Hotels and small offices keep asking us for a desk fan like the heavy ones of the 1940s: broad dark blades, an open wire guard, and a head that swings from side to side by itself. It will stand on desks and floors in rooms up to 35 °C, run all day through the summer, and be carried from room to room in one hand. I expect 30,000 a year, and it should cost us no more than 80 dollars to make.

It's the 16 inch trade size. Keep it under 600 mm high, 500 mm across the guard, 230 mm across the foot and 13 kg. It mustn't tip on a 10 degree slope, even when running. It plugs into a grounded North American outlet (NEMA 5-15, 120 V, 60 Hz) and draws at most 100 W. People want off and three speeds, and it must be quiet enough to talk across. The head should tilt from level to at least 20 degrees up and stay where it's put. The sweep should cover at least 70 degrees, with narrower settings down to standing still, and take 7 to 12 seconds there and back at top speed. Somebody will hold or shove the head while it sweeps, and that mustn't break it. Nobody will do upkeep more than once a season, and the guard has to come off without tools so the blades can be wiped.

We have our own machine shop, presses, welding, paint line and assembly. Within a day's drive there are plastics and rubber moulders, forges, iron and aluminium foundries, die casters, platers, spring makers, sinter shops, wire benders, extruders and motor winders, so pick what suits.

# The design

The 16 inch size sets the blades at about 407 mm, and the rest follows from a heavy head on a small foot. Two loads matter. At 11.4 kg the fan hangs from the hand with 112 N. For a shove I take 50 N at the edge of the guard, 218 mm from the swivel, which is 10.9 N m.

Quiet running decides the motor. A four-pole motor at 60 Hz would turn at about 1,600 rpm, with blade tips at 34 m/s. Six poles give 1,100 rpm and 23 m/s. Blade power rises with the cube of speed, so the faster motor would also need three times the power for the same blades. I buy a matched six-pole set rated at 85 W: a wound stator 116 mm across and 28 mm long, and a cage rotor. At 80 dollars a fan, a winding line of our own makes no sense.

**A heavy head on a 196 mm foot**

The base is a hollow trumpet in sand-cast iron, with walls a little over 4 mm. Aluminium would take more than 60 percent out of the lowest piece, just where weight helps. A pressed shell would need ballast and a separate fork. I could widen the foot to the full 230 mm, but I estimate that 196 mm tips at about 16 degrees standing, and 13 running with the head tilted right back.

The head tilts in a fork at the top of the base. Squeezing the fork shut is the obvious clamp, but bending a 7.4 mm iron cheek through its 0.6 mm of play takes tens of kilonewtons. Instead, the wing nut pushes a loose sleeve through that cheek onto a steel pad, which presses the knuckle's lined tongue against the other cheek. A hand torque of 1.5 N m gives about 1,250 N, and two linings with friction 0.4 at 14 mm mean radius hold 14 N m. Taking 8 kg of head centred 122 mm above the pivot, 25 degrees of tilt asks for 4 N m. Two horns on the tongue meet the fork's floor at level and at 25 degrees.

Housing, end bell and knuckle are also sand-cast iron. Die-cast aluminium would be lighter, but 13 kg leaves room for iron, and patterns cost far less than dies. The handle is a 7.5 mm steel rod with flattened feet on two M4 screws.

**One bearing, with a rod through it**

The sweep needs a drive at the back of the motor. A solid shaft in two bearings would give one, but its seats would lie in two castings that must line up within a 0.35 mm air gap. I fix a hollow 12 mm shaft of hardened C45 in the housing and turn an iron sleeve on it. The shaft's seat and the stator's are cut in one chucking, and the end bell carries no bearing. The price is overhang: 10 N of blades and hub, 114 mm from the shaft's root, sags it by 10 × 114³ / (3 × 205,000 × 954) = 0.025 mm, which the gap can bear.

Three felt rings at the shaft's root hold oil in 4.7 cm³ of felt, and a flat wick carries it along the shaft. The hub screws onto the sleeve with a left-hand thread, so clockwise running keeps it tight, and squeezes a leather seal.

Each blade is 1 mm DC01 steel, cambered, pitched at 20 degrees and held by three rivets. The spider that carries them is 3 mm S355. A careless 40 N on a blade tip during cleaning gives 40 × 171.5 / 23.9 = 288 MPa at the first rivet hole. S235 would bend there, and so would a 2 mm arm. Raw edges would cut a hand that wipes the blades, so before painting the blades and spider are tumbled, and the housing's edges filed, to a radius of at least 0.3 mm.

**From 1,100 rpm to seven sweeps a minute**

A 4.72 mm rod, turned by a socket in the hub, runs back through the hollow shaft to a worm. A single worm stage of 160:1 at module 0.7 needs a wheel 112 mm across. A 40-tooth wheel, then a 17-tooth pinion on a 68-tooth gear, gives the same 160:1 in a case 74 mm wide inside. One sweep there and back takes 160 × 60 / 1,100 = 8.7 s.

A crank under the case pushes a link against a fixed arm on the knuckle, so geometry sets the ends of the sweep. With 19 mm of throw the head swings 80 degrees. An on-off knob would give only full sweep or none, so the crank pin stands on a disc pivoted 9.5 mm off centre. Turning it through its notches gives throws of 19, 17.6, 13.4, 7.3 and 0 mm.

Two sprung balls drive the crank wheel and slip at about 0.7 N m; sweeping needs about 0.2. With the crank square to the link, that is 0.7 / 0.019 = 37 N at full throw and 96 N at the narrowest, and it rises toward dead centre. Crank wheel, clutch flange and sweep disc are sintered, because their outlines and notches then come from the press, which cost favours at this volume. The gear case is die-cast zinc with reamed bearings. One dowel hole is round and the other a slot, so scatter in their distance can't keep the case off the motor.

**Speeds, wiring and cage**

A resistor would turn the dropped voltage into heat inside a closed base. A tapped motor winding would add cores to the wire that flexes with every sweep. I buy a tapped choke and put it in the base with the run capacitor. The switch is a phenolic block with four brass studs and a bronze wiper under a phenolic lever. Base, plate and motor are earthed, and the live passes a 1.25 A fuse.

The cage is drawn steel wire, resistance welded and then painted. Its rear ring springs into six hooks on three struts, so it pulls off by hand.

**Order of assembly**

Swivel pin, felts and hollow shaft go into the housing first, then studs, stator, rotor and end bell. Handle and struts follow, then the balanced blade set on its hub. The rod enters from behind and the greased gearbox closes over it. The knuckle, link and cage complete the head. Switch and electrics go into the base and are wired to the head's cable, the plate and felt close the base, and the head is clamped on last.

**Check against the brief**

- Blades: 407 mm, met, with just under 11 mm to the guard.
- Height: 524 mm at the worst tilt, met. Guard: 437 mm over the rings and about 443 over the wires, met. Foot: 196 mm, met. Mass: 11.4 kg as drawn, which leaves 1.6 kg for the closer cage called for below; to be weighed. Carrying: 56 N on each handle screw. If a foot took all the bending, 48 mm from the middle of the grip, it would see 56 × 48 / 15.3 = 176 MPa beside its hole, under the 355 of S355, met.
- Slope of 10 degrees: estimated at 13 running; to be tested.
- Supply and plug: 120 V, 60 Hz and a grounded NEMA 5-15 plug, met. Power: the motor is rated at 85 W of the 100 allowed, but its draw with these blades isn't shown. It has to be measured before release, and blades or motor changed if it is over.
- Off and three speeds: met as positions. Medium and low depend on matching the choke's taps to a sample motor; to be tested.
- Noise: to be tested.
- Tilt: 0 to 25 degrees, met. Holding has three times the torque needed on paper; the linings are to be tested.
- Sweep: 80 degrees down to none, met. Time: 8.7 s, met.
- Held head: the clutch should slip; its torque is to be tested. At the very ends of the full sweep the crank is on dead centre, so a shoved head meets a hard stop. With the base held, 50 N then puts about 530 N into the link and 535 MPa into the crank shaft, which must be hardened to at least class 8.8, with a yield of 640. The guard's struts take the shove too: if the nearest of the six hooks gets half of it, a leg of the rings' 3.8 mm wire would see 25 × 150 / 5.4 = 690 MPa before the inner ring helps, and bend. So the struts are of 5 mm wire, which sees 25 × 150 / 12.3 = 305 MPa, under the 355 of S355. This is to be tested, also because thicker hooks let go of the guard less easily, and a bend of 2 mm inside is tight for 5 mm wire.
- Upkeep once a season: to be tested. Guard off without tools: met by the layout; the pull on its hooks is to be tested.
- Cost: not costed. Suppliers' prices and our own work have to be added up against the 80 dollars before release. The bought motor set, sand patterns and sintered pieces serve it.

The main weakness is the guard. The period look leaves openings up to 89 mm wide in front and wider ones behind, so a hand can reach the blades. It would fail any finger-probe test, so the need to keep hands off the blades is missed. Every fan needs a closer cage, front and rear. Its gaps have to be worked out from the probe's reach to the blades, and its rear part has to clear the neck, which the inner ring passes by only 5 mm. That costs some airflow and puts weight high up, so the slope is to be tested with it. The model that follows still has the open cage, and that holds up its release.

The choke may run 60 K over the room on low, or 95 °C in a 35 °C room. Its class B insulation allows that, but a capacitor rated for 85 °C could overheat beside it. I buy one rated for 105 °C, which may be dearer but no larger, as choke and wall leave only about 2 mm beside it. All-day running is to be tested. The blades' 20 degrees is a shallow pitch, so airflow needs measuring. The housing's stud ribs are thick and get chills in the mould, and the end bell may hide a small shrinkage void, so sample castings have to be cut open and the feeding changed if they show one. The bell's punch hole starts on a slanting wall, which is awkward to drill, so an end mill must first cut a flat. The switch block has a sharp corner, which needs a radius that isn't in the model yet.

design.py (build123d, millimetres) builds the pieces and their assembly, and ends with product, the parts list, where each made piece names the folder of its shop programs. Its other words: bodies: what moves as one, the first standing still; joins: how the copies of a body hold; joints: a tree, each at 0 in the pose drawn; after: joints that move first; holds_by: the pair that keeps a setting, or hand, or load; stops: copies that meet at the end of a range; loops: pins that close a linkage; couples: gears, screws, belts and cables; followers: pushed along until they touch; springs: their two ends; cables: drawn only; order: each copy with the way it comes from, and how far; show: about six seconds of the product at work; comes_out: pulls right out; bends: pressed aside as the other moves; yearly: how many are made in a year; spec: the ratings, loads, sizes and flows of such a product. Part 1 of 3:

FILE: design.py
"""Oscillating desk fan, 16 inch: iron base and motor, four steel blades, wire guard."""
from functools import cache
from math import acos, asin, atan, atan2, cos, degrees, hypot, pi, radians, sin, sqrt, tan

from build123d import *


DRAFT = 1.5  # on all castings
SLOPE = tan(radians(DRAFT))
STOCK = 2  # on cast faces that are machined
PRESS, BRONZE_PRESS, IRON_PRESS, ROTOR_PRESS, PLAY = 0.03, 0.04, 0.015, 0.04, 0.04  # on a shaft's diameter
M4_CLEAR, M4_CORE = 4.5, 3.3
TAP_DEPTH, TAP_DRILL_DEPTH = 9.5, 11  # blind M4 holes
TAG_T, LOCK_M3, LOCK_M4 = 0.3, (3.1, 6.2, 0.8), (4.1, 7.6, 0.9)  # solder tags and DIN 127 washers at the terminals
BALL_D, POCKET_D, SPRING_D, FLANK = 5, 5.2, 4.9, 30  # all detents: sprung balls in cone notches, packed with lithium grease

# Base: z from the floor; outlines are (radius, z)
FELT_T = 2
BASE_R, RIM_IN, RIM_H, RIM_STEP = 98, 87, 10.5, [(94, 11.3), (93, 13.1)]
FLARE = [(80, 16), (71, 19.5), (63, 26), (55, 36), (47, 50), (40, 65), (33.5, 82), (27, 103), (23.5, 123), (22, 142), (23, 158), (25, 172), (25.5, 184)]
FLARE_IN = [(79, 11.5), (69, 15.5), (60, 23), (51.5, 33.5), (43, 48), (36, 63), (29, 80.5), (22.5, 102), (19, 122), (17.5, 138)]
BASE_H = 195
ROOM_H = 149
SLOT_W, SLOT_H, SLOT_Z = 68, 8, 31.5
TICK_AT, TICK_STEP, TICK_DEEP = 0.075, 17, 1  # one under each place of the lever
PIVOT_Z, FORK_W, FORK_DEEP = 176, 46, 19
TONGUE_W, TONGUE_R, FORK_PLAY, PAD_T = 20, 17, 0.6, 4
LINING, CLAMP_SLEEVE = (22, 2 * TONGUE_R, 1), (6.4, 10, 10)  # sleeve and pad squeeze the lined tongue on the left cheek: 14 N m from 1.5 at the wing nut
FORK_LEFT, PAD_X = -TONGUE_W / 2 - LINING[2], TONGUE_W / 2 + LINING[2]
FORK_RIGHT = PAD_X + PAD_T + FORK_PLAY
TILT, TILT_MAX = 13, 25  # the head looks up; it stops at level and at TILT_MAX
PLATE_R, PLATE_T, PLATE_Z, BOSS_R, TIE_W = 85, 2, 7, 5, 4
PLATE_SCREWS = [(62 * cos(radians(a)), 62 * sin(radians(a))) for a in (90, 210, 330)]
CORD_ENTRY, WIRE_ENTRY, ENTRY_ANGLE = 0.28, 0.43, -30  # glands at the back, placed as parts of the flare's length
FUSE_ANGLE, EARTH_BOSS = 15, (-42, 22, 22)

# Speed switch: x and y from the lever's pivot
SWITCH_Y, SWITCH_Z, BLOCK_T = -20, 22, 4
SWITCH_SCREWS = [(-38, -4), (38, -4)]
SPEED_STEP, CONTACT_R = 24, 24
OFF = 1.5 * SPEED_STEP
SPEEDS = [OFF - k * SPEED_STEP for k in range(4)]  # off, high, medium, low
CONTACTS = [(CONTACT_R * sin(radians(a)), -CONTACT_R * cos(radians(a))) for a in SPEEDS]
STUD_HEAD, STUD_DOME, STUD_NECK, STUD_L = 6, 1.6, (3.2, 2), 9  # the square neck holds the stud against its nut
WIPER_T, WIPER_Z, WIPER_TIP, PEG_AT, PEG_D = 0.6, 1, 3, 7.5, 3
LEVER_L, LEVER_W, LEVER_T, LEVER_H, PADDLE = 56, 10, 5.5, 10.6, 16
LEVER_LOW, LEVER_HUB_D, SHROUD_BORE = -1.1, 14, 9.4
PIVOT_D, PIVOT_L, PIVOT_THREAD, PIVOT_HEAD, PIVOT_SLOT = 5, 22, 11, (9, 2.5), 1.2
LEVER_SPRING_D, LEVER_SPRING_WIRE, LEVER_SPRING_FREE = 8, 1.2, 14.4  # holds lever and wiper down with 60 N
LEVER_SPRING_L, PIVOT_TOP = PIVOT_L - WIPER_T - LEVER_H, PIVOT_L + PIVOT_HEAD[1]
INDEX_R, INDEX_D, INDEX_FLANK, TOWER_D, INDEX_TOP = 13, 5.5, 35, 9, 10.6  # the notches run into each other, so the lever can't rest between them
INDEX_WIRE, INDEX_COILS, INDEX_FREE = 0.6, 6, 12.5  # 13 N on each ball, 10 N at the paddle
SHIELD_R, SHIELD_T, SHIELD_ANGLE = 29.5, 2, 186
WING_R, WING_T, WING_H, WING_END = 25, 3.4, 9.6, 115  # fixed walls that overlap the shield at every speed
SPLICES, SPLICE_L = [(41, 6, 11), (36, 23, 11)], 20  # neutral and auxiliary winding
CHOKE_AT, CHOKE_FEET, CAPACITOR_AT, CAPACITOR_EAR, EARTH_AT = (0, 11.5), 31, (0, 38.5), 24.5, (-55, 8)  # on the plate

# Knuckle and swivel: z from the tilt pivot, y to the rear
AXIS_H, KNUCKLE_H, BARREL_R, BARREL_Z, TONGUE_Z = 122, 47, 14.5, 27, 23
HORN_Y, HORN_R = 14, 4  # tilt stops
SWIVEL_D, SWIVEL_DEEP, SWIVEL_SEAT, SWIVEL_GRIP, GROOVE_Z, THRUST_T = 12, 36, 11, 14, 32.5, 1
COLLAR_R, COLLAR_Z = 21, 40
ANCHOR, ANCHOR_R = 30, 7

# Motor: z forward from the swivel axis, y up
MOTOR_R, MOUTH, BELL_Z, NOSE_Z = 64, 14, 29, 42
BACK, BACK_WALL, BACK_ROUND = -60, 7, 18
STATOR_D, STATOR_Z, STACK, ROTOR_D, AIR_GAP = 116, -22, 28, 61.3, 0.35
STATOR_FRONT, BELL_SEAM = STATOR_Z + STACK, MOUTH + 0.8  # the bell clamps the stator, and the seam takes up the stack's tolerance
SWIVEL_BOSS_R, COIL_ROOM = 14, (47, -38)  # the ribs are bored 3 clear of the coils
SWIVEL_BOSS_Y = KNUCKLE_H + THRUST_T - AXIS_H
STUD_R, STUD_ANGLES = 51, (60, 120, 240, 300)
STUDS = [(STUD_R * cos(radians(a)), STUD_R * sin(radians(a))) for a in STUD_ANGLES]
VENT_R, VENT_D, VENT_STEP, VENT_ROWS = 47, 5, 10, [(-5, 6), (135, 6), (255, 4)]  # too small for a child's finger, and outside the coils
VENTS = [(VENT_R * cos(radians(a)), VENT_R * sin(radians(a))) for first, count in VENT_ROWS for a in range(first, first + count * VENT_STEP, VENT_STEP)]
MOTOR_EARTH = (22, -30, BACK + BACK_WALL)
HANDLE_D, HANDLE_Z, HANDLE_H, HANDLE_W, FOOT_ANGLE, FOOT_L = 7.5, -26.5, 98, 94, 50, 14

# Single bearing: a sleeve turns on a fixed hollow shaft
SHAFT_D, SHAFT_BORE, SHAFT_FRONT, BUSH_SEAT, BUSH_DEEP = 12, 6, 65.5, 7.94, 8.5
BUSH = (4.8, BUSH_SEAT + BRONZE_PRESS, 9.5)  # 3/16 x 5/16 x 3/8 inch
WELL_D, WELL_FLOOR, WELL_MOUTH, WELL_BOSS_R, OIL_FELT, OIL_FELTS = 29.5, -43, -30, 19.5, (20, 30, 4), 3  # felt rings store the oil and catch what the sleeve throws off
OIL_Z, OIL_D, OIL_END, OIL_THREAD = -44, 5, 11, 8  # from an M6 plug down to the well
SHAFT_COLLAR_D, THRUST_Z, FIBRE_T, END_PLAY = 16, -36, 1, 0.4  # the collar stops the press and takes the thrust
WICK_W, WICK_R, WICK_Z, WICK_SQUEEZE = 3, 4.6, (-40, 57), 0.2  # in a slot on the shaft's unloaded side, it wipes the whole bore
RETURN_D, RETURN_Z = 2, -38.5  # oil from the hub runs back inside the shaft to the wick
ROTOR_BORE, TAIL_D, BORE_RELIEF = 22, 18, (12.4, -25, 9)
SLEEVE_D, SLEEVE_SHOULDER, SLEEVE_FRONT, NOSE_THREAD, NOSE_PITCH = 28, 40, 62, 18, 1.5  # left-hand thread
PILOT_D, PILOT_END, PILOT_PLAY = 24, 46, 0.02  # centres the hub, which screws home on the shoulder
LOCK_Z, LOCK_D, LOCK_DEEP = 34, 5, 4  # a punch through the end bell holds the sleeve while the hub is turned
SNAP_RING_Z = SLEEVE_FRONT + END_PLAY + FIBRE_T + 0.5
SEAL_T, SEAL_SQUEEZE = 1.5, 0.25
HUB_D, HUB_BACK, HUB_FLOOR, HUB_NOSE_D, HUB_FRONT = SLEEVE_D, SLEEVE_SHOULDER, 66.5, 14, 84
HUB_SEAT_D, HUB_HEAD = 17, (20, 1.2)  # knurled, and staked over the spider
ROD_D, ROD_FLATS, ROD_FLAT_L, ROD_BACK, ROD_FRONT, SOCKET_DEEP = 4.72, 3.5, 8, -111, 70.5, 5.5  # 0.05 of play in the bush, which closes 0.03 as it is pressed

# Blades: x along the radius, y toward the trailing edge
BLADES, BLADE_ANGLE, PITCH, CAMBER_R, BLADE_T = 4, 7, 20, 330, 1
BLADE_OUTLINE = [(22, 0), (26, 24), (48, 47), (80, 54), (120, 56), (160, 57), (190, 44), (203.5, 0), (196, -38), (170, -65), (135, -72), (90, -62), (54, -42), (28, -20)]
RIVET_D, RIVETS = 4, (32, 66, 100)
SPIDER_Z, SPIDER_T, ARM_W, TWIST = 71, 3, 20, (14.5, 22.5)

# Guard: rings are (radius, z)
WIRE_D, RING_D, STRUT_D, WELD_SINK = 3.2, 3.8, 5, 0.04
FRONT_RING, MIDDLE_RING, REAR_RING = (204.5, 103), (216.5, 74), (207.5, 43)
STRUT_SEAT = BELL_Z + 2  # the inner ring passes the neck by 5 with the head level
STRUT_Z = STRUT_SEAT + STRUT_D / 2
INNER_RING = (154, STRUT_SEAT - RING_D / 2 + WELD_SINK)
FACE_Z, HAIRPIN_HALF, CROSS_Y, RIM_BEND = 112, 46, 116, 24
STRUT_ANGLES, STRUT_SPREAD, STRUT_SCREW_R, HOOK_ANGLE = (0, 120, 240), 29.5, 58, 160
STRUT_SCREWS = [(-STRUT_SCREW_R * sin(radians(a)), STRUT_SCREW_R * cos(radians(a))) for a in STRUT_ANGLES]
CUP_D, CUP_T, CUP_BEND, BEZEL_D, BADGE_D, BADGE_T = 48, 0.8, 1.4, 41, 43, 2

# Oscillator: z up from the motor axis, y to the rear
MODULE, WHEEL_TEETH, PINION_TEETH, GEAR_TEETH, BACKLASH = 0.7, 40, 17, 68, 0.08  # 160 : 1
WORM_D, WORM_L, LEAD = 9.4, 16, pi * MODULE  # one start
WHEEL_HELIX = degrees(atan(MODULE / WORM_D))
GEAR_Y, WHEEL_X = 86, -(WORM_D + MODULE * WHEEL_TEETH) / 2
CRANK_X = WHEEL_X + MODULE * (PINION_TEETH + GEAR_TEETH) / 2
WORM_COLLAR = WORM_L / 2 + 4.5
BUSH_Z = WORM_COLLAR - GEAR_Y + 0.3
SHAFT_BACK = BUSH_Z + BUSH[2] - BUSH_DEEP
CASE_W, CASE_LOW, CASE_HIGH, CASE_DEEP, CASE_WALL, CASE_RIB, EAR_T = 74, -20, 8, 52.5, 2.5, 3, 4  # inside sizes
CASE_SCREWS, CASE_HOLE = [(-15, 20), (15, 20), (-4, -30)], 4.8
DOWELS, DOWEL_D, DOWEL_L = [(29, 15), (29, -27)], 3, 10  # they fix the worm's mesh
DOWEL_SLOT = (DOWEL_D + 1, DOWEL_D + PLAY)  # in the case, for the second dowel; it points at the first
THRUST_BOSS, THRUST_L, THRUST_PLAY = (10, 7.5), 16, 0.2  # the worm pushes the hardened rod back onto a ball-ended screw, which is set and locked
GREASE_Z = -12  # a plug over the worm wheel; the case holds 30 g of lithium grease
GEAR_FOOT, PINION_Z, GEAR_Z, WHEEL_W, PINION_TOP = -19.1, (-13, -6), (-12, -7), 6, 7
SPINDLE_D, WHEEL_BORE, CRANK_D, CRANK_FLAT, GEAR_HUB_D, SET_SCREWS = 4, 8, 8, 3, 18, (-15.5, -35)
SPINDLE_Z, SPINDLE_HEAD, KNURL_Z = (-24, 13), (7, 1.5), 7.5
CRANK_TOP, CRANK_HEAD, CRANK_Z, CRANK_T, CRANK_R = 12, (11, 2.5), -61.5, 18, 18
ECCENTRIC, DISC_Z, DISC_GAP, NOTCHES, NOTCH_R, NOTCH_D = 9.5, -72, 0.1, 8, 13, 4.4  # the disc turns at 0.4 N m
POCKET_DEEP, SPRING_WIRE, SPRING_COILS, SPRING_FREE = 13, 0.8, 7, 12.9  # 29 N on each ball
BALL_ANGLE = 2.5 * 360 / NOTCHES
BALL_AT = (ECCENTRIC + NOTCH_R * cos(radians(BALL_ANGLE)), NOTCH_R * sin(radians(BALL_ANGLE)))
CLUTCH_R, CLUTCH_ANGLES = 11.5, (135, 315)  # two balls drive the crank wheel, and slip at 0.7 N m if the head is held
CLUTCH_BALLS = [(CLUTCH_R * cos(radians(a)), CLUTCH_R * sin(radians(a))) for a in CLUTCH_ANGLES]
FLANGE_R, FLANGE_T, FLANGE_Z, FLANGE_TOP = 15, 3.5, CRANK_Z + CRANK_T + DISC_GAP, -25.2
LINK_L, LINK_W, LINK_T, LINK_EYE, LINK_HOLE = 87, 8, 2.5, 13, 5.15  # sweeps 80 degrees

UP, DOWN = (Align.CENTER, Align.CENTER, Align.MIN), (Align.CENTER, Align.CENTER, Align.MAX)


def turned(profile):
    """A solid about z from corners (r, z) or (r, z, fillet radius)."""
    with BuildPart() as solid:
        with BuildSketch(Plane.XZ) as section:
            Polygon(*[p[:2] for p in profile], align=None)
            for r, z, radius in (p for p in profile if len(p) == 3):
                fillet(section.vertices().sort_by_distance((r, z, 0))[0], radius)
        revolve(axis=Axis.Z)
    return solid.part


def ring(bore, outside, length):
    return turned([(bore / 2, 0), (outside / 2, 0), (outside / 2, length), (bore / 2, length)])


def rounded(corners):
    """A face from corners (x, y, fillet radius)."""
    with BuildSketch() as outline:
        Polygon(*[p[:2] for p in corners], align=None)
        for x, y, radius in corners:
            fillet(outline.vertices().sort_by_distance((x, y, 0))[0], radius)
    return outline.face()


def blind_m4():
    return turned([(0, 0), (2, 0), (2, -TAP_DEPTH), (M4_CORE / 2, -TAP_DEPTH), (M4_CORE / 2, -TAP_DRILL_DEPTH), (0, -TAP_DRILL_DEPTH - 1)])


def notch(d, flank):
    deep = (d / 2 - 0.4) * tan(radians(flank))
    return turned([(0, 0), (d / 2, 0), (0.4, -deep), (0, -deep)])


def ball_height(d, flank):
    """Of a ball's centre over the face whose notch it lies in."""
    return BALL_D / 2 / cos(radians(flank)) - d / 2 * tan(radians(flank))


def spring_seat(wire):
    """From a ball's centre to the end of its spring."""
    return sqrt((BALL_D / 2) ** 2 - (SPRING_D / 2 - wire) ** 2)


def wire_path(corners):
    """Straights and arcs through corners (x, y, z, bend radius); the two ends have no radius."""
    points = [Vector(c[:3]) for c in corners]
    with BuildLine() as path:
        here = points[0]
        for before, corner, after, (*_, radius) in zip(points, points[1:], points[2:], corners[1:]):
            inward, outward = (corner - before).normalized(), (after - corner).normalized()
            leg = radius * tan(radians(inward.get_angle(outward)) / 2)
            if (corner - inward * leg - here).length > 1e-4:
                Line(here, corner - inward * leg)
            here = corner + outward * leg
            TangentArc(corner - inward * leg, here, tangent=inward)
        if (points[-1] - here).length > 1e-4:
            Line(here, points[-1])
    return path.wire()


def bent_wire(corners, d):
    start, path = Vector(corners[0][:3]), wire_path(corners)
    with BuildPart() as wire:
        with BuildSketch(Plane(start, z_dir=Vector(corners[1][:3]) - start)):
            Circle(d / 2)
        sweep(path=path)
    return wire.part


def mirrored(half, middle=()):
    return [*[(-x, *rest) for x, *rest in reversed(half)], *middle, *half]


def gear_face(teeth):
    """Involute teeth of 20 degrees, the first on +x."""
    pitch = MODULE * teeth / 2
    base, root, tip = pitch * cos(radians(20)), pitch - 1.25 * MODULE, pitch + MODULE
    involute = lambda r: tan(a := acos(min(base / r, 1))) - a
    half = lambda r: (pi * MODULE / 2 - BACKLASH) / (2 * pitch) + involute(pitch) - involute(r)
    flank = [(r, half(r)) for r in (root, pitch - 0.4 * MODULE, pitch + 0.3 * MODULE, tip)]
    at = lambda k, r, a: (r * cos(2 * pi * k / teeth + a), r * sin(2 * pi * k / teeth + a))
    with BuildSketch() as gear:
        with BuildLine():
            for k in range(teeth):
                rise, fall = [at(k, r, -a) for r, a in flank], [at(k, r, a) for r, a in reversed(flank)]
                Spline(rise)
                Line(rise[-1], fall[0])
                Spline(fall)
                Line(fall[-1], at(k + 1, root, -half(root)))
        make_face()
    return gear.face()


# ---- Base and switch

def flare_seat(along, angle=ENTRY_ANGLE):
    """A place on the back of the flare, z pointing out of the wall."""
    flare = Edge.make_spline([(0, r, z) for r, z in FLARE])
    return Rot(0, 0, angle) * Plane(flare @ along, x_dir=(1, 0, 0), z_dir=(flare % along).cross(Vector(1, 0, 0))).offset(0.3).location


BASE_GLANDS, FUSE = [flare_seat(CORD_ENTRY), flare_seat(WIRE_ENTRY)], flare_seat(WIRE_ENTRY, FUSE_ANGLE)
BASE_BOSSES = [(x, y, PLATE_Z) for x, y in PLATE_SCREWS] + [(x, y + SWITCH_Y, SWITCH_Z) for x, y in SWITCH_SCREWS] + [EARTH_BOSS]


def base_outside():
    with BuildPart() as body:
        with BuildSketch(Plane.XZ):
            with BuildLine():
                FilletPolyline((BASE_R, FELT_T), (BASE_R, RIM_H), *RIM_STEP, FLARE[0], radius=2)
                Spline(FLARE)
                FilletPolyline(FLARE[-1], (FLARE[-1][0], BASE_H - 1), (0, BASE_H), radius=9)
                Polyline((0, BASE_H), (0, FELT_T), (BASE_R, FELT_T))
            make_face()
        revolve(axis=Axis.Z)
        with BuildSketch(Plane.XZ.offset(34)):
            with Locations((0, SLOT_Z)):
                RectangleRounded(SLOT_W, SLOT_H, 2)
        extrude(amount=40, taper=-DRAFT, mode=Mode.SUBTRACT)  # slot for the speed lever
        with Locations(*[flare_seat(TICK_AT, 180 + TICK_STEP * a / SPEED_STEP) * Location((0, 0, 7.7 - TICK_DEEP), (0, 90, 0)) for a in SPEEDS]):
            add(turned([(0, -11), (8, 0), (0, 11)]), mode=Mode.SUBTRACT)  # ticks, which run out at both ends
    return body.part


def base_room(stock=0):
    """The hollow, round the bosses for the bottom plate, the switch and the earth screw"""
    with BuildPart() as room:
        with BuildSketch(Plane.XZ):
            with BuildLine():
                Polyline((0, ROOM_H), (0, -STOCK), (RIM_IN, -STOCK))
                FilletPolyline((RIM_IN, -STOCK), (RIM_IN, PLATE_Z + 3), FLARE_IN[0], radius=3)
                Spline(FLARE_IN)
                TangentArc((0, ROOM_H), FLARE_IN[-1], tangent=(1, 0))
            make_face()
        revolve(axis=Axis.Z)
        for x, y, z in BASE_BOSSES:
            with Locations((x, y, z - stock)):
                Cone(BOSS_R, BOSS_R + 40 * SLOPE, 40, align=UP, mode=Mode.SUBTRACT)
            with BuildSketch(Plane((x, y, z + 3), x_dir=(x, y, 0), z_dir=(0, 0, 1))):
                Rectangle(30, TIE_W, align=(Align.MIN, Align.CENTER))
            extrude(amount=30, taper=-DRAFT, mode=Mode.SUBTRACT)  # ties the boss to the wall
    return room.part


def make_base():
    with BuildPart() as base:
        add(base_outside())
        add(base_room(), mode=Mode.SUBTRACT)
        with Locations((0, 0, PIVOT_Z - FORK_DEEP)):
            with Locations(((FORK_LEFT + FORK_RIGHT) / 2, 0)):
                Box(FORK_RIGHT - FORK_LEFT, 60, 60, align=UP, mode=Mode.SUBTRACT)  # the fork
            with GridLocations(FORK_W + 10, 0, 2, 1):
                Box(10, 60, 60, align=UP, mode=Mode.SUBTRACT)
        with BuildSketch(Plane.YZ):
            with Locations((0, PIVOT_Z)):
                Circle(3)
        extrude(amount=FORK_W, both=True, mode=Mode.SUBTRACT)
        with BuildSketch(Plane.YZ):
            with Locations((0, PIVOT_Z)):
                Circle(CLAMP_SLEEVE[1] / 2 + 0.1)
        extrude(amount=FORK_W, mode=Mode.SUBTRACT)  # the left cheek is tapped M6, the right one guides the sleeve
        with Locations(*[Location(at, (180, 0, 0)) for at in BASE_BOSSES]):
            add(blind_m4(), mode=Mode.SUBTRACT)
        with Locations(*BASE_GLANDS, FUSE):
            Cylinder(6, 18, mode=Mode.SUBTRACT)  # M12 x 1.5 for the glands, M12 x 1 for the fuse holder
    return base.part


PAD_LOW, PAD_HOLE = 0.2 - FORK_DEEP, 6.4
PAD_OUTLINE = [(-TONGUE_R - 1, PAD_LOW, 2), (TONGUE_R + 1, PAD_LOW, 2), (TONGUE_R + 1, TONGUE_R, 16), (-TONGUE_R - 1, TONGUE_R, 16)]


def make_clamp_pad():  # its lower edge lies along the fork's floor, so that it can't turn
    with BuildPart() as pad:
        extrude(rounded(PAD_OUTLINE), amount=PAD_T)
        Hole(PAD_HOLE / 2)
    return pad.part


PLATE_STUDS = [(CHOKE_AT[0] - CHOKE_FEET, CHOKE_AT[1]), (CHOKE_AT[0] + CHOKE_FEET, CHOKE_AT[1]), (CAPACITOR_AT[0] + CAPACITOR_EAR, CAPACITOR_AT[1]), EARTH_AT]


def make_bottom_plate():
    with BuildPart() as plate:
        Cylinder(PLATE_R, PLATE_T, align=UP)
        with Locations(*PLATE_SCREWS):
            Hole(M4_CLEAR / 2)
        with Locations(*PLATE_STUDS):
            Hole(2)  # for clinch studs
    return plate.part


FELT = (2 * RIM_IN, 2 * BASE_R - 2, FELT_T)
SEAL = (NOSE_THREAD, PILOT_D, SEAL_T)


def make_felt_ring():
    return ring(*FELT)

def block_pins():
    """Round holes for the pivot and the screws, square ones for the studs, and the notches for the lever's two balls."""
    with BuildPart() as pins:
        with BuildSketch():
            Circle(2.15)
            with Locations(*SWITCH_SCREWS):
                Circle(M4_CLEAR / 2 + 0.05)
            with Locations(*CONTACTS):
                Rectangle(STUD_NECK[0] + 0.25, STUD_NECK[0] + 0.25)
        extrude(amount=-BLOCK_T, taper=0.5)
        with Locations(*[Rot(0, 0, a) * Pos(side * INDEX_R, 0) for a in SPEEDS for side in (1, -1)]):
            add(notch(INDEX_D, INDEX_FLANK))
    return pins.part

def make_switch_block():
    stop = OFF + degrees(asin(((LEVER_W + WING_T) / 2 - 0.2) / WING_R))
    with BuildPart() as block:
        with BuildSketch() as outline:
            Polygon((-20, -31), (20, -31), (48, -5), (34, 13), (-34, 13), (-48, -5), align=None)
            fillet(outline.vertices(), 6)
        extrude(amount=-BLOCK_T, taper=1)
        with BuildSketch():
            for start in (stop, -WING_END):
                SlotArc(Edge.make_circle(WING_R, start_angle=start - 90, end_angle=start - 90 + WING_END - stop), WING_T)
        extrude(amount=WING_H, taper=1)  # their front ends stop the lever
        add(block_pins(), mode=Mode.SUBTRACT)
    return block.part


def make_speed_lever():
    r, inner, outer = SHIELD_R - SHIELD_T, SHROUD_BORE / 2, LEVER_HUB_D / 2 - 0.1
    with BuildPart() as lever:
        with BuildSketch(Plane.XZ.rotated((0, 0, -90 - SHIELD_ANGLE / 2))):
            Polygon((4, LEVER_H), (SHIELD_R, LEVER_H), (SHIELD_R - 0.2, LEVER_LOW), (r + 0.2, LEVER_LOW), (r, LEVER_H - SHIELD_T), (4, LEVER_H - SHIELD_T), align=None)
        revolve(axis=Axis.Z, revolution_arc=SHIELD_ANGLE)  # shields the live studs behind the slot
        with BuildSketch(Plane.XY.offset(LEVER_H)):
            with Locations((0, -LEVER_L / 2 + 3)):
                Rectangle(LEVER_W, LEVER_L - 6)
            with Locations((0, PADDLE / 2 - LEVER_L)):
                RectangleRounded(PADDLE, PADDLE, 5)
            Rectangle(2 * INDEX_R, 6)
        extrude(amount=-LEVER_T, taper=1)
        with BuildSketch(Plane.XY.offset(LEVER_H)):
            with Locations((0, 2)):
                SlotCenterToCenter(5, LEVER_HUB_D, rotation=90)
        extrude(amount=-LEVER_H, taper=1)  # hub
        with Locations((INDEX_R, 0, LEVER_LOW), (-INDEX_R, 0, LEVER_LOW)):
            Cone(TOWER_D / 2 - 0.2, TOWER_D / 2, LEVER_H - LEVER_LOW, align=UP)  # towers for the two balls
            Cone(POCKET_D / 2 + 0.05, POCKET_D / 2 - 0.05, INDEX_TOP - WIPER_Z - WIPER_T - LEVER_LOW, align=UP, mode=Mode.SUBTRACT)
        add(turned([(inner, LEVER_H), (outer, LEVER_H), (outer - 0.15, PIVOT_TOP), (inner + 0.15, PIVOT_TOP)]))  # shields the live spring and pivot
        with Locations((0, PEG_AT)):
            Cylinder(PEG_D / 2 - 0.05, 1, align=DOWN)  # drives the wiper
        Cone(2.75, 2.6, LEVER_H, align=UP, mode=Mode.SUBTRACT)
    return lever.part


WIPER_OUTLINE = [(-6, 11.5, 4), (-6, -5, 4), (-WIPER_TIP / 2, -CONTACT_R - 2, 1), (WIPER_TIP / 2, -CONTACT_R - 2, 1), (6, -5, 4), (6, 11.5, 4)]
WIPER_HOLES = [((0, 0), 5.2), ((0, PEG_AT), PEG_D)]


def make_wiper():  # its narrow tip presses with 5 N, and leaves one stud before it meets the next
    with BuildPart() as wiper:
        with BuildSketch():
            add(rounded(WIPER_OUTLINE))
            for at, d in WIPER_HOLES:
                with Locations(at):
                    Circle(d / 2, mode=Mode.SUBTRACT)
        extrude(amount=WIPER_T)
    return wiper.part


def dome(d, height):
    with BuildPart() as cap:
        with BuildSketch(Plane.XZ):
            with BuildLine():
                TangentArc((0, height), (d / 2, 0), tangent=(1, 0))
                Polyline((d / 2, 0), (0, 0), (0, height))
            make_face()
        revolve(axis=Axis.Z)
    return cap.part


def make_contact_stud():  # M3
    with BuildPart() as stud:
        add(dome(STUD_HEAD, STUD_DOME))
        Box(STUD_NECK[0], *STUD_NECK, align=DOWN)
        Cylinder(1.5, STUD_L, align=DOWN)
    return stud.part


def make_lever_pivot():  # M4; it carries the live to the contact washer
    with BuildPart() as pivot:
        Cylinder(2, PIVOT_THREAD, align=DOWN)
        Cylinder(PIVOT_D / 2, PIVOT_L, align=UP)
        with Locations((0, 0, PIVOT_TOP)):
            Cylinder(PIVOT_HEAD[0] / 2, PIVOT_HEAD[1], align=DOWN)
            Box(PIVOT_HEAD[0], PIVOT_SLOT, PIVOT_SLOT, align=DOWN, mode=Mode.SUBTRACT)
    return pivot.part


def make_lever_spring():
    return ring(LEVER_SPRING_D - 2 * LEVER_SPRING_WIRE, LEVER_SPRING_D, LEVER_SPRING_L)


INDEX_Z = ball_height(INDEX_D, INDEX_FLANK)
INDEX_L = INDEX_TOP - INDEX_Z - spring_seat(INDEX_WIRE)


def make_index_spring():
    return ring(SPRING_D - 2 * INDEX_WIRE, SPRING_D, INDEX_L)


# ---- Knuckle

KEEPER_WAY = Location((0, 0, GROOVE_Z), (-90, 0, 0))


def knuckle_casting():
    horn = Vector(HORN_Y, HORN_R - FORK_DEEP)
    with BuildPart() as body:
        with BuildSketch(Plane.YZ):  # the tongue's two horns meet the fork's floor
            with Locations((-horn.X, horn.Y - STOCK), horn.rotate(Axis.Z, TILT_MAX)):
                Circle(HORN_R)
            Circle(TONGUE_R)
            with Locations((0, BARREL_Z)):
                Circle(10)
            make_hull()
        extrude(amount=TONGUE_W / 2 + STOCK, both=True, taper=DRAFT)
        add(turned([(0, TONGUE_Z), (10, TONGUE_Z), (BARREL_R, BARREL_Z, 4), (BARREL_R, COLLAR_Z - 1, 1), (COLLAR_R, COLLAR_Z, 1.5),
                    (COLLAR_R, KNUCKLE_H + STOCK), (0, KNUCKLE_H + STOCK + 1)]))
        for x, low, wide in ((0, BARREL_Z, 22), (ANCHOR + ANCHOR_R, BARREL_Z + 3, 2 * ANCHOR_R)):
            with BuildSketch(Plane.YZ.offset(x)):
                with Locations((0, low)):
                    RectangleRounded(wide, KNUCKLE_H + STOCK + 3 - x * SLOPE - low, 4, align=(Align.CENTER, Align.MIN))
        loft()  # arm that anchors the link
    return body.part


def make_knuckle():
    with BuildPart() as knuckle:
        add(knuckle_casting())
        split(bisect_by=Plane.XY.offset(KNUCKLE_H), keep=Keep.BOTTOM)
        split(bisect_by=Plane.XY.offset(-FORK_DEEP))  # the level stop is faced, since the guard then passes close to the neck
        with Locations((0, 0, TONGUE_Z)):
            with GridLocations(TONGUE_W + 10, 0, 2, 1):
                Box(10, 60, 60, align=DOWN, mode=Mode.SUBTRACT)
        Cylinder(3.05, 2 * TONGUE_W, rotation=(0, 90, 0), mode=Mode.SUBTRACT)
        with Locations((0, 0, KNUCKLE_H)):
            Cylinder(SWIVEL_D / 2, SWIVEL_DEEP, align=DOWN, mode=Mode.SUBTRACT)
        with Locations((ANCHOR, 0, KNUCKLE_H)):
            add(blind_m4(), mode=Mode.SUBTRACT)
        with Locations(KEEPER_WAY):
            Cylinder(2, 2 * BARREL_R, align=UP, mode=Mode.SUBTRACT)
    return knuckle.part


PIN_LOW, PIN_STEP = KNUCKLE_H - SWIVEL_DEEP + 2, KNUCKLE_H + THRUST_T
PIN_TOP, PIN_GROOVE, PIN_GROOVES = PIN_STEP + SWIVEL_GRIP, (8, 5), (GROOVE_Z, PIN_STEP + SWIVEL_GRIP / 2)


def make_swivel_pin():  # pressed up to its shoulder; a screw stands in each groove
    run, tight, (d, wide) = (SWIVEL_D - PLAY) / 2, (SWIVEL_SEAT + IRON_PRESS) / 2, PIN_GROOVE
    with BuildPart() as pin:
        add(turned([(0, PIN_LOW), (run - 0.5, PIN_LOW), (run, PIN_LOW + 0.5), (run, PIN_STEP), (tight, PIN_STEP), (tight, PIN_TOP - 0.5), (tight - 0.5, PIN_TOP),
                    (1.45, PIN_TOP), (0, PIN_TOP - 2.5)]))
        with Locations(*[(0, 0, z - wide / 2) for z in PIN_GROOVES]):
            add(ring(d, SWIVEL_D, wide), mode=Mode.SUBTRACT)
    return pin.part


# ---- Motor

def housing_r(z):
    return MOTOR_R - (MOUTH - z) * SLOPE


def on_housing(angle, z):
    """A place on the housing's side, z pointing out of the wall."""
    return Rot(0, 0, angle) * Pos(housing_r(z), 0, z) * Rot(0, 90 + DRAFT, 0)


HANDLE_PLACE = Pos(0, 0, HANDLE_Z) * Rot(-degrees(asin(sin(radians(DRAFT)) / cos(radians(FOOT_ANGLE)))), 0, 0)  # both feet lie flat on the drafted wall
FOOT_R = housing_r(HANDLE_Z) * cos(radians(DRAFT))
FEET = [Rot(0, 0, side * FOOT_ANGLE) * Pos(0, FOOT_R, 0) * Rot(-90, 0, 0) for side in (1, -1)]
MOTOR_GLAND = on_housing(-30, -34)
OIL_WAY, OIL_MOUTH = Location((0, 0, OIL_Z), (-90, 0, 0)), housing_r(OIL_Z)
PIN_WAY, LOCK_WAY = Location((0, PIN_GROOVES[1] - AXIS_H, 0), (0, -90, 0)), Location((0, 0, LOCK_Z), (0, 90, 0))


def housing_room():
    top, floor, inside, well = MOUTH + STOCK, BACK + BACK_WALL, STATOR_D / 2 - STOCK, WELL_D / 2 - STOCK - 0.3
    with BuildPart() as room:
        add(turned([(0, top), (inside, top), (inside - (top - floor) * SLOPE, floor, 11), (WELL_BOSS_R + 0.6, floor, 3), (WELL_BOSS_R, WELL_MOUTH),
                    (well + 0.3, WELL_MOUTH), (well, WELL_FLOOR + STOCK, 3), (0, WELL_FLOOR + STOCK)]))
        with BuildSketch(Plane.XY.offset(STATOR_Z + STOCK)):
            for angle in STUD_ANGLES:
                with PolarLocations(STUD_R + 5, 1, angle):
                    SlotCenterToCenter(10, 11)
        extrude(amount=BACK - STATOR_Z, taper=-DRAFT, mode=Mode.SUBTRACT)  # ribs for the studs
        with BuildSketch(Plane.XY.offset(OIL_Z + OIL_D / 2 + 2.5)):
            with Locations((0, WELL_D / 2)):
                Rectangle(OIL_D + 5, MOTOR_R, align=(Align.CENTER, Align.MIN))
        extrude(amount=BACK - OIL_Z, taper=-DRAFT, mode=Mode.SUBTRACT)  # rib for the oil way
    return room.part


def housing_casting():
    top = MOUTH + STOCK
    with BuildPart() as body:
        add(turned([(0, BACK), (housing_r(BACK), BACK, BACK_ROUND), (housing_r(top), top), (0, top)]))
        with Locations((0, 0, BACK)):
            Cone(42, 43, STOCK, align=DOWN)  # pad for the gear case
        for y, z in ((SWIVEL_BOSS_Y - STOCK - 1, top), (SWIVEL_BOSS_Y - STOCK, -SWIVEL_BOSS_R)):
            with BuildSketch(Plane.XY.offset(z)):
                with Locations((0, y)):
                    Rectangle(2 * SWIVEL_BOSS_R + 2 * z * SLOPE, -y - STATOR_D / 2, align=(Align.CENTER, Align.MIN))
        boss = loft(mode=Mode.PRIVATE)
        add(boss.fillet(SWIVEL_BOSS_R - 2, boss.edges().group_by(Axis.Z)[0].filter_by(Axis.Y)))  # boss for the swivel pin
        add(housing_room(), mode=Mode.SUBTRACT)
    return body.part


def make_housing():
    with BuildPart() as housing:
        add(housing_casting())
        with Locations((0, SWIVEL_BOSS_Y, BACK)):
            Box(200, 200, MOUTH - BACK, align=(Align.CENTER, Align.MIN, Align.MIN), mode=Mode.INTERSECT)  # mouth, back and swivel boss are faced
        (r, z), seat = COIL_ROOM, STATOR_D / 2
        add(turned([(30, z), (r, z), (r, STATOR_Z), (seat, STATOR_Z), (seat, MOUTH - 1), (seat + 1, MOUTH), (30, MOUTH)]), mode=Mode.SUBTRACT)
        with Locations((0, 0, WELL_FLOOR)):
            Cylinder(WELL_D / 2, WELL_MOUTH - WELL_FLOOR, align=UP, mode=Mode.SUBTRACT)
        Hole(SHAFT_D / 2)
        with Locations((0, SWIVEL_BOSS_Y, 0)):
            Cylinder(SWIVEL_SEAT / 2, 2 * SWIVEL_GRIP, rotation=(-90, 0, 0), align=UP, mode=Mode.SUBTRACT)
        with Locations(PIN_WAY):
            Cylinder(2, SWIVEL_BOSS_R + 1, align=UP, mode=Mode.SUBTRACT)
        with Locations(*[(x, y, STATOR_Z) for x, y in STUDS]):
            add(blind_m4(), mode=Mode.SUBTRACT)
        with Locations(OIL_WAY):
            add(turned([(0, OIL_END - 1.5), (OIL_D / 2, OIL_END), (OIL_D / 2, MOTOR_R), (0, MOTOR_R)]), mode=Mode.SUBTRACT)
            with Locations((0, 0, OIL_MOUTH)):
                Cylinder(3, 2 * OIL_THREAD, mode=Mode.SUBTRACT)
        with Locations(MOTOR_EARTH, *[(x, y, BACK) for x, y in CASE_SCREWS], *[HANDLE_PLACE * foot for foot in FEET]):
            Cylinder(2, 22, mode=Mode.SUBTRACT)
        for holes, d in ((VENTS, VENT_D), (DOWELS, DOWEL_D)):
            with Locations(*[(x, y, BACK) for x, y in holes]):
                Cylinder(d / 2, 2 * BACK_WALL, align=UP, mode=Mode.SUBTRACT)
        with Locations(MOTOR_GLAND):
            Cylinder(6, 22, mode=Mode.SUBTRACT)
    return housing.part


BELL_PARTING, BELL_FOOT, BELL_WALL, BELL_HOLE = BELL_SEAM - STOCK, STATOR_FRONT - STOCK, 4.5, HUB_D + 5


def bell_room():
    with BuildPart() as room:
        add(turned([(0, BELL_FOOT), (54, BELL_FOOT), (53.5, BELL_Z - BELL_WALL, 3), (38.3, BELL_Z - BELL_WALL, 12 + BELL_WALL), (22.3, NOSE_Z - BELL_WALL, 12 - BELL_WALL),
                    (BELL_HOLE / 2 + 0.3, NOSE_Z - BELL_WALL), (BELL_HOLE / 2, NOSE_Z), (0, NOSE_Z)]))
        with Locations(*[(x, y, BELL_PARTING) for x, y in STRUT_SCREWS]):
            Cone(7.5, 8, BELL_Z - BELL_PARTING, align=UP, mode=Mode.SUBTRACT)
    return room.part


def bell_casting():
    spigot, high = STATOR_D / 2 + STOCK, BELL_Z - BELL_PARTING
    with BuildPart() as body:
        add(turned([(0, BELL_FOOT), (spigot - 0.3, BELL_FOOT), (spigot, BELL_PARTING), (MOTOR_R, BELL_PARTING), (MOTOR_R - high * SLOPE, BELL_Z, 8), (40, BELL_Z, 12), (24, NOSE_Z, 12), (0, NOSE_Z)]))
        with Locations(*[(x, y, BELL_PARTING) for x, y in STRUT_SCREWS]):
            Cone(8, 7.5, STRUT_SEAT - BELL_PARTING, align=UP)  # bosses for the struts
        add(bell_room(), mode=Mode.SUBTRACT)
    return body.part


def make_end_bell():
    with BuildPart() as bell:
        add(bell_casting())
        split(bisect_by=Plane.XY.offset(STATOR_FRONT))
        with Locations((0, 0, STATOR_FRONT)):
            add(ring(STATOR_D - PLAY, 3 * MOTOR_R, BELL_SEAM - STATOR_FRONT), mode=Mode.SUBTRACT)  # spigot
        with Locations(*STUDS):
            Hole(M4_CLEAR / 2)
        with Locations(*[(x, y, STRUT_SEAT) for x, y in STRUT_SCREWS]):
            add(blind_m4(), mode=Mode.SUBTRACT)
        with Locations(LOCK_WAY):
            Cylinder(LOCK_D / 2 + 0.1, STUD_R, align=UP, mode=Mode.SUBTRACT)
    return bell.part


FOOT_T, FOOT_W, FOOT_BLEND = 0.4 * HANDLE_D, 1.96 * HANDLE_D, 1.2 * HANDLE_D


def handle_corners(start):
    along = lambda t: tuple((FEET[1] * Pos(-t, 0, HANDLE_D / 2)).position)
    return mirrored([(HANDLE_W / 2, HANDLE_H - 10, 0, 14), (*along(24), 11.5), along(start)], [(0, HANDLE_H, 0, 90)])


def make_handle():
    with BuildPart() as foot:
        with Locations((0, 0, FOOT_T / 2)):
            Box(FOOT_L, FOOT_W, FOOT_T)
        with BuildSketch(Plane.YZ.offset(-FOOT_L / 2)):
            Rectangle(FOOT_W, FOOT_T, align=(Align.CENTER, Align.MIN))
        with BuildSketch(Plane.YZ.offset(-FOOT_L / 2 - FOOT_BLEND)):
            with Locations((0, HANDLE_D / 2)):
                Circle(HANDLE_D / 2)
        loft()
        Hole(M4_CLEAR / 2)
    with BuildPart() as handle:
        add(bent_wire(handle_corners(FOOT_L / 2 + FOOT_BLEND), HANDLE_D))
        with Locations(FEET[1], FEET[0] * Rot(0, 0, 180)):
            add(foot.part)
    return handle.part


def make_hollow_shaft():  # its rear end leads the press
    run, tight, collar = (SHAFT_D - PLAY) / 2, (SHAFT_D + PRESS) / 2, SHAFT_COLLAR_D / 2
    with BuildPart() as shaft:
        add(turned([(BUSH_SEAT / 2, SHAFT_BACK), (run, SHAFT_BACK), (run, BACK), (tight, BACK), (tight, WELL_FLOOR), (collar, WELL_FLOOR), (collar, THRUST_Z), (run, THRUST_Z),
                    (run, SHAFT_FRONT - 0.3), (run - 0.3, SHAFT_FRONT), (SHAFT_BORE / 2 + 0.6, SHAFT_FRONT), (SHAFT_BORE / 2, SHAFT_FRONT - 1),
                    (SHAFT_BORE / 2, SHAFT_BACK + BUSH_DEEP), (BUSH_SEAT / 2, SHAFT_BACK + BUSH_DEEP)]))
        with Locations((0, 0, SNAP_RING_Z)):
            Torus(SHAFT_D / 2 + 0.1, 0.6, mode=Mode.SUBTRACT)
        with Locations((0, 0, WELL_FLOOR - 0.57), (0, 0, THRUST_Z + 0.57)):
            Torus(SHAFT_D / 2 + 0.3, 0.6, mode=Mode.SUBTRACT)  # reliefs for the grinding wheel
        with BuildSketch(Plane.XZ.offset(WICK_R)):
            SlotCenterPoint((0, sum(WICK_Z) / 2), (0, WICK_Z[1]), WICK_W)
        extrude(amount=collar, mode=Mode.SUBTRACT)
        with Locations((0, 0, RETURN_Z)):
            Cylinder(RETURN_D / 2, collar, rotation=(90, 0, 0), align=UP, mode=Mode.SUBTRACT)
    return shaft.part


SLEEVE_BACK, RELIEF_D, RELIEF_L = THRUST_Z + FIBRE_T, 15.8, 3
SEAT_R, PILOT_R, TAIL_END = (ROTOR_BORE + ROTOR_PRESS) / 2, (PILOT_D - PILOT_PLAY) / 2, STATOR_Z - 4
LOCK_SEATS = [Rot(0, 0, a) * LOCK_WAY * Pos(0, 0, SLEEVE_D / 2) for a in (0, 180)]


def make_rotor_sleeve():  # its bore is relieved under the pressed rotor, so that the bearing stays true
    (d, low, high), bore, nose = BORE_RELIEF, SHAFT_D / 2, NOSE_THREAD / 2
    with BuildPart() as sleeve:
        add(turned([(bore, SLEEVE_BACK), (TAIL_D / 2, SLEEVE_BACK), (TAIL_D / 2, TAIL_END), (SEAT_R, STATOR_Z), (SEAT_R, STATOR_FRONT), (SLEEVE_D / 2, STATOR_FRONT),
                    (SLEEVE_D / 2, SLEEVE_SHOULDER), (PILOT_R, SLEEVE_SHOULDER), (PILOT_R, PILOT_END), (RELIEF_D / 2, PILOT_END), (RELIEF_D / 2, PILOT_END + RELIEF_L),
                    (nose, PILOT_END + RELIEF_L), (nose, SLEEVE_FRONT - 1), (nose - 1, SLEEVE_FRONT), (bore, SLEEVE_FRONT), (bore, high), (d / 2, high), (d / 2, low), (bore, low)]))
        with Locations(*LOCK_SEATS):
            add(turned([(0, 0), (LOCK_D / 2, 0), (LOCK_D / 2, -LOCK_DEEP), (0, -LOCK_DEEP - 1.5)]), mode=Mode.SUBTRACT)
    return sleeve.part


def make_oil_seal():
    return ring(*SEAL)


HUB_SHOULDER, HUB_RELIEF, SOCKET = SPIDER_Z - SPIDER_T / 2, (18.4, 4), (4.9, ROD_FLATS + 0.1)
HUB_STEP, SPIDER_TOP = PILOT_END + SEAL_T - SEAL_SQUEEZE, HUB_SHOULDER + SPIDER_T
HUB_SEAT_END = SPIDER_TOP + HUB_HEAD[1] * (HUB_HEAD[0] ** 2 - HUB_NOSE_D**2) / (HUB_SEAT_D**2 - HUB_NOSE_D**2)

def make_hub(staked=True):
    (d, wide), pilot, seat, head, top = HUB_RELIEF, SOCKET[1] / 2, HUB_SEAT_D / 2, HUB_HEAD[0] / 2, SPIDER_TOP + HUB_HEAD[1]
    rim = [(seat, SPIDER_TOP), (head, SPIDER_TOP), (head, top), (HUB_NOSE_D / 2, top)] if staked else [(seat, HUB_SEAT_END), (HUB_NOSE_D / 2, HUB_SEAT_END)]
    with BuildPart() as hub:
        add(turned([(PILOT_D / 2, HUB_BACK), (HUB_D / 2, HUB_BACK), (HUB_D / 2, HUB_SHOULDER), (seat, HUB_SHOULDER), *rim, (HUB_NOSE_D / 2, HUB_FRONT, 3), (0, HUB_FRONT),
                    (0, HUB_FLOOR + 10), (pilot, HUB_FLOOR + 9), (pilot, HUB_FLOOR), (d / 2, HUB_FLOOR), (d / 2, HUB_FLOOR - wide), (NOSE_THREAD / 2, HUB_FLOOR - wide),
                    (NOSE_THREAD / 2, HUB_STEP), (PILOT_D / 2, HUB_STEP)]))
        with Locations((0, 0, HUB_FLOOR)):
            Box(*SOCKET, SOCKET_DEEP, align=UP, mode=Mode.SUBTRACT)  # turns the drive rod
    return hub.part


def twisted_arm(width, length, low, high):
    """Between the surfaces that lie low and high over the arm's middle, twisted to the blades' pitch."""
    def section(x, part):
        lean, y = radians(PITCH) * (1 - cos(pi * part)) / 2, width / 2
        corners = [(-y, low), (y, low), (y, high), (-y, high)]
        return Face(Wire.make_polygon([(x, v, v * tan(lean) + h / cos(lean)) for v, h in corners]))

    with BuildPart() as arm:
        loft([section(TWIST[0] + (TWIST[1] - TWIST[0]) * k / 6, k / 6) for k in range(7)])
        extrude(section(TWIST[0], 0), amount=TWIST[0], dir=(-1, 0, 0))
        extrude(section(TWIST[1], 1), amount=length - TWIST[1], dir=(1, 0, 0))
    return arm.part


ARM_L, ARM_ROOT = RIVETS[-1] + 2 * RIVET_D, TWIST[0] - 0.5
ARM_PLACES = [Rot(0, 0, k * 360 / BLADES) * Rot(PITCH, 0, 0) for k in range(BLADES)]


def make_spider():
    with BuildPart() as spider:
        with PolarLocations(0, BLADES):
            add(twisted_arm(ARM_W, ARM_L, -SPIDER_T / 2, SPIDER_T / 2))
        with BuildSketch():
            Rectangle(2 * ARM_ROOT, 2 * ARM_ROOT)
            with GridLocations(2 * ARM_ROOT, 2 * ARM_ROOT, 2, 2):
                Circle(ARM_ROOT - ARM_W / 2, mode=Mode.SUBTRACT)
        extrude(amount=SPIDER_T / 2, both=True)  # rounds the corners between the arms
        Hole(HUB_SEAT_D / 2)
        with Locations(*[place * Pos(x, 0, 0) for place in ARM_PLACES for x in RIVETS]):
            Cylinder(RIVET_D / 2 + 0.05, 2 * SPIDER_T, mode=Mode.SUBTRACT)
    return spider.part


def camber(offset):
    """All that lies in front of the blade's back, less offset."""
    with BuildPart() as drum:
        with Locations((110, 0, CAMBER_R)):
            Cylinder(CAMBER_R - offset, 260, rotation=(0, 90, 0))
    return drum.part


def blade_plan():
    with BuildSketch() as plan:
        with BuildLine():
            Spline(BLADE_OUTLINE, periodic=True)
        make_face()
    return plan.face()


def make_blade():  # its edges and the spider's are tumbled round before painting; the rounding is left out
    with BuildPart() as blade:
        extrude(blade_plan(), amount=20, both=True)
        add(camber(0), mode=Mode.INTERSECT)
        add(camber(BLADE_T), mode=Mode.SUBTRACT)
        with Locations(*[(x, 0) for x in RIVETS]):
            Hole(RIVET_D / 2 + 0.05)
    return blade.part


# ---- Guard

def make_ring(size):  # rolled and butt welded; the seam is left out
    with BuildPart() as hoop:
        Torus(size[0], RING_D / 2)
    return hoop.part


def over_rim(offset, face_z):
    """Corners (distance out, z) of a wire that runs offset from the axis, leaves the face, and touches the three rim rings from outside."""
    touch, lines = (WIRE_D + RING_D) / 2 - WELD_SINK, [(0, 1, face_z)]
    for (radius, z), facing in ((FRONT_RING, 50), (MIDDLE_RING, 0), (REAR_RING, -22)):
        out, a, b = sqrt(radius**2 - offset**2), cos(radians(facing)), sin(radians(facing))
        lines.append((a, b, a * out + b * z + touch * hypot(a * radius / out, b)))
    lines.append((0, 1, REAR_RING[1] - 3.5))
    return [((c * e - b * f) / (a * e - b * d), (a * f - c * d) / (a * e - b * d)) for (a, b, c), (d, e, f) in zip(lines, lines[1:])]


CROSS_Z = FACE_Z + WIRE_D - WELD_SINK
HAIRPIN = mirrored([(HAIRPIN_HALF, 65, FACE_Z, 150), *[(HAIRPIN_HALF, out, z, RIM_BEND) for out, z in over_rim(HAIRPIN_HALF, FACE_Z)]], [(0, 14, FACE_Z, 6)])
CROSS_WIRE = [(HAIRPIN_HALF + WIRE_D / 2, CROSS_Y, CROSS_Z), *[(-out, CROSS_Y, z, RIM_BEND) for out, z in over_rim(CROSS_Y, CROSS_Z)]]


def make_hairpin():
    return bent_wire(HAIRPIN, WIRE_D)


def make_cross_wire():
    return bent_wire(CROSS_WIRE, WIRE_D)


def strut_corners():
    """A V with a loop for its screw; the rear ring springs into the hook at each end, and out again for cleaning."""
    loop, eye = STRUT_D / 2 + 2.1, (STRUT_D + RING_D) / 2 + 0.05
    knee = Vector(loop, STRUT_SCREW_R + 9, STRUT_Z)
    centre = Vector(0, *REAR_RING).rotate(Axis.Z, -STRUT_SPREAD)
    level = Vector(centre.X - knee.X, centre.Y - knee.Y).normalized()
    kink = Vector(centre.X, centre.Y, STRUT_Z) - level * 48
    rise = asin((centre.Z - STRUT_Z) / (centre - kink).length) - asin(eye / (centre - kink).length)
    out, front = (level * cos(rise) + Vector(0, 0, sin(rise))) * eye, (Vector(0, 0, cos(rise)) - level * sin(rise)) * eye
    quarter = radians(HOOK_ANGLE) / 4
    hook = [(out * sin(k * quarter) - front * cos(k * quarter)) / reach for k, reach in ((1, cos(quarter)), (3, cos(quarter)), (4, 1))]
    return mirrored([(loop, STRUT_SCREW_R - loop, STRUT_Z, loop), (*knee, 8), (*kink, 20), *[(*(centre + p), eye) for p in hook]])


def make_strut():
    return bent_wire(strut_corners(), STRUT_D)


def make_badge_cup():
    """Its rim is rolled in over the badge."""
    r, lip = CUP_D / 2, CUP_T + BADGE_T
    return turned([(0, 0), (r, 0, CUP_BEND + CUP_T), (r, lip + CUP_T, 0.5 + CUP_T), (BEZEL_D / 2, lip + CUP_T), (BEZEL_D / 2, lip), (r - CUP_T, lip, 0.5), (r - CUP_T, CUP_T, CUP_BEND), (0, CUP_T)])


def make_badge():
    with BuildPart() as badge:
        Cylinder(BADGE_D / 2, BADGE_T, align=UP)
    return badge.part


# ---- Oscillator

def make_drive_rod():
    with BuildPart() as rod:
        with Locations((0, 0, ROD_FRONT)):
            Cylinder(ROD_D / 2, ROD_FRONT - ROD_BACK, align=DOWN)
            with GridLocations(0, ROD_FLATS + 2, 1, 2):
                Box(ROD_D, 2, ROD_FLAT_L, align=DOWN, mode=Mode.SUBTRACT)
    return rod.part


WORM_TIP, WORM_ROOT, WORM_GAP = WORM_D / 2 + MODULE, WORM_D / 2 - 1.25 * MODULE, 0.5  # WORM_GAP: the groove's width at its root
WORM_PROFILE = [(WORM_TIP, -WORM_L / 2), (WORM_TIP, WORM_L / 2), (WORM_ROOT - 0.1, WORM_L / 2), (WORM_ROOT - 0.1, WORM_COLLAR - 1.5), (WORM_TIP, WORM_COLLAR - 1.5),
                (WORM_TIP, WORM_COLLAR)]
WORM_BORE, WORM_LEAD_IN = 4.7, (5, 12)


def make_worm():
    flank = WORM_GAP / 2 + (WORM_TIP + 0.1 - WORM_ROOT) * tan(radians(20))
    with BuildPart() as groove:
        with BuildSketch(Plane.XZ):
            Polygon((WORM_ROOT, -WORM_GAP / 2), (WORM_TIP + 0.1, -flank), (WORM_TIP + 0.1, flank), (WORM_ROOT, WORM_GAP / 2), align=None)
        sweep(path=Edge.make_helix(LEAD, LEAD, WORM_ROOT), is_frenet=True)
    with BuildPart() as worm:
        add(turned([(WORM_BORE / 2, WORM_PROFILE[0][1]), *WORM_PROFILE, (WORM_BORE / 2, WORM_PROFILE[-1][1])]).rotate(Axis.Z, 90))
        with Locations((0, 0, WORM_COLLAR)):
            Cylinder(WORM_LEAD_IN[0] / 2, WORM_LEAD_IN[1], align=DOWN, mode=Mode.SUBTRACT)  # a short grip, which the thin rod can be pressed into
        for turn in range(-5, 4):
            with Locations((0, 0, turn * LEAD)):
                add(groove.part, mode=Mode.SUBTRACT)
    return worm.part


WHEEL_HUB_D = 12


def make_worm_wheel():
    twist = degrees(WHEEL_W * tan(radians(WHEEL_HELIX)) / (MODULE * WHEEL_TEETH / 2))
    with BuildPart() as wheel:
        with Locations(Location((0, 0, -WHEEL_W / 2), (0, 0, -twist / 2))):
            add(Solid.extrude_linear_with_rotation(gear_face(WHEEL_TEETH), (0, 0, 0), (0, 0, WHEEL_W), twist))
        Cylinder(WHEEL_HUB_D / 2, -PINION_Z[1], align=DOWN)
        Hole(WHEEL_BORE / 2)
    return wheel.part


PINION_FOOT_D, PINION_BORE = 9, SPINDLE_D + 0.05


def make_pinion():
    with BuildPart() as pinion:
        with BuildSketch(Plane.XY.offset(PINION_Z[0])):
            add(gear_face(PINION_TEETH))
        extrude(amount=PINION_Z[1] - PINION_Z[0])
        add(turned([(0, GEAR_FOOT), (PINION_FOOT_D / 2, GEAR_FOOT), (PINION_FOOT_D / 2, PINION_Z[1]), ((WHEEL_BORE + BRONZE_PRESS) / 2, PINION_Z[1]), ((WHEEL_BORE + BRONZE_PRESS) / 2, PINION_TOP), (0, PINION_TOP)]))
        Hole(PINION_BORE / 2)
    return pinion.part


SPINDLE_RUN = SPINDLE_D - 0.02
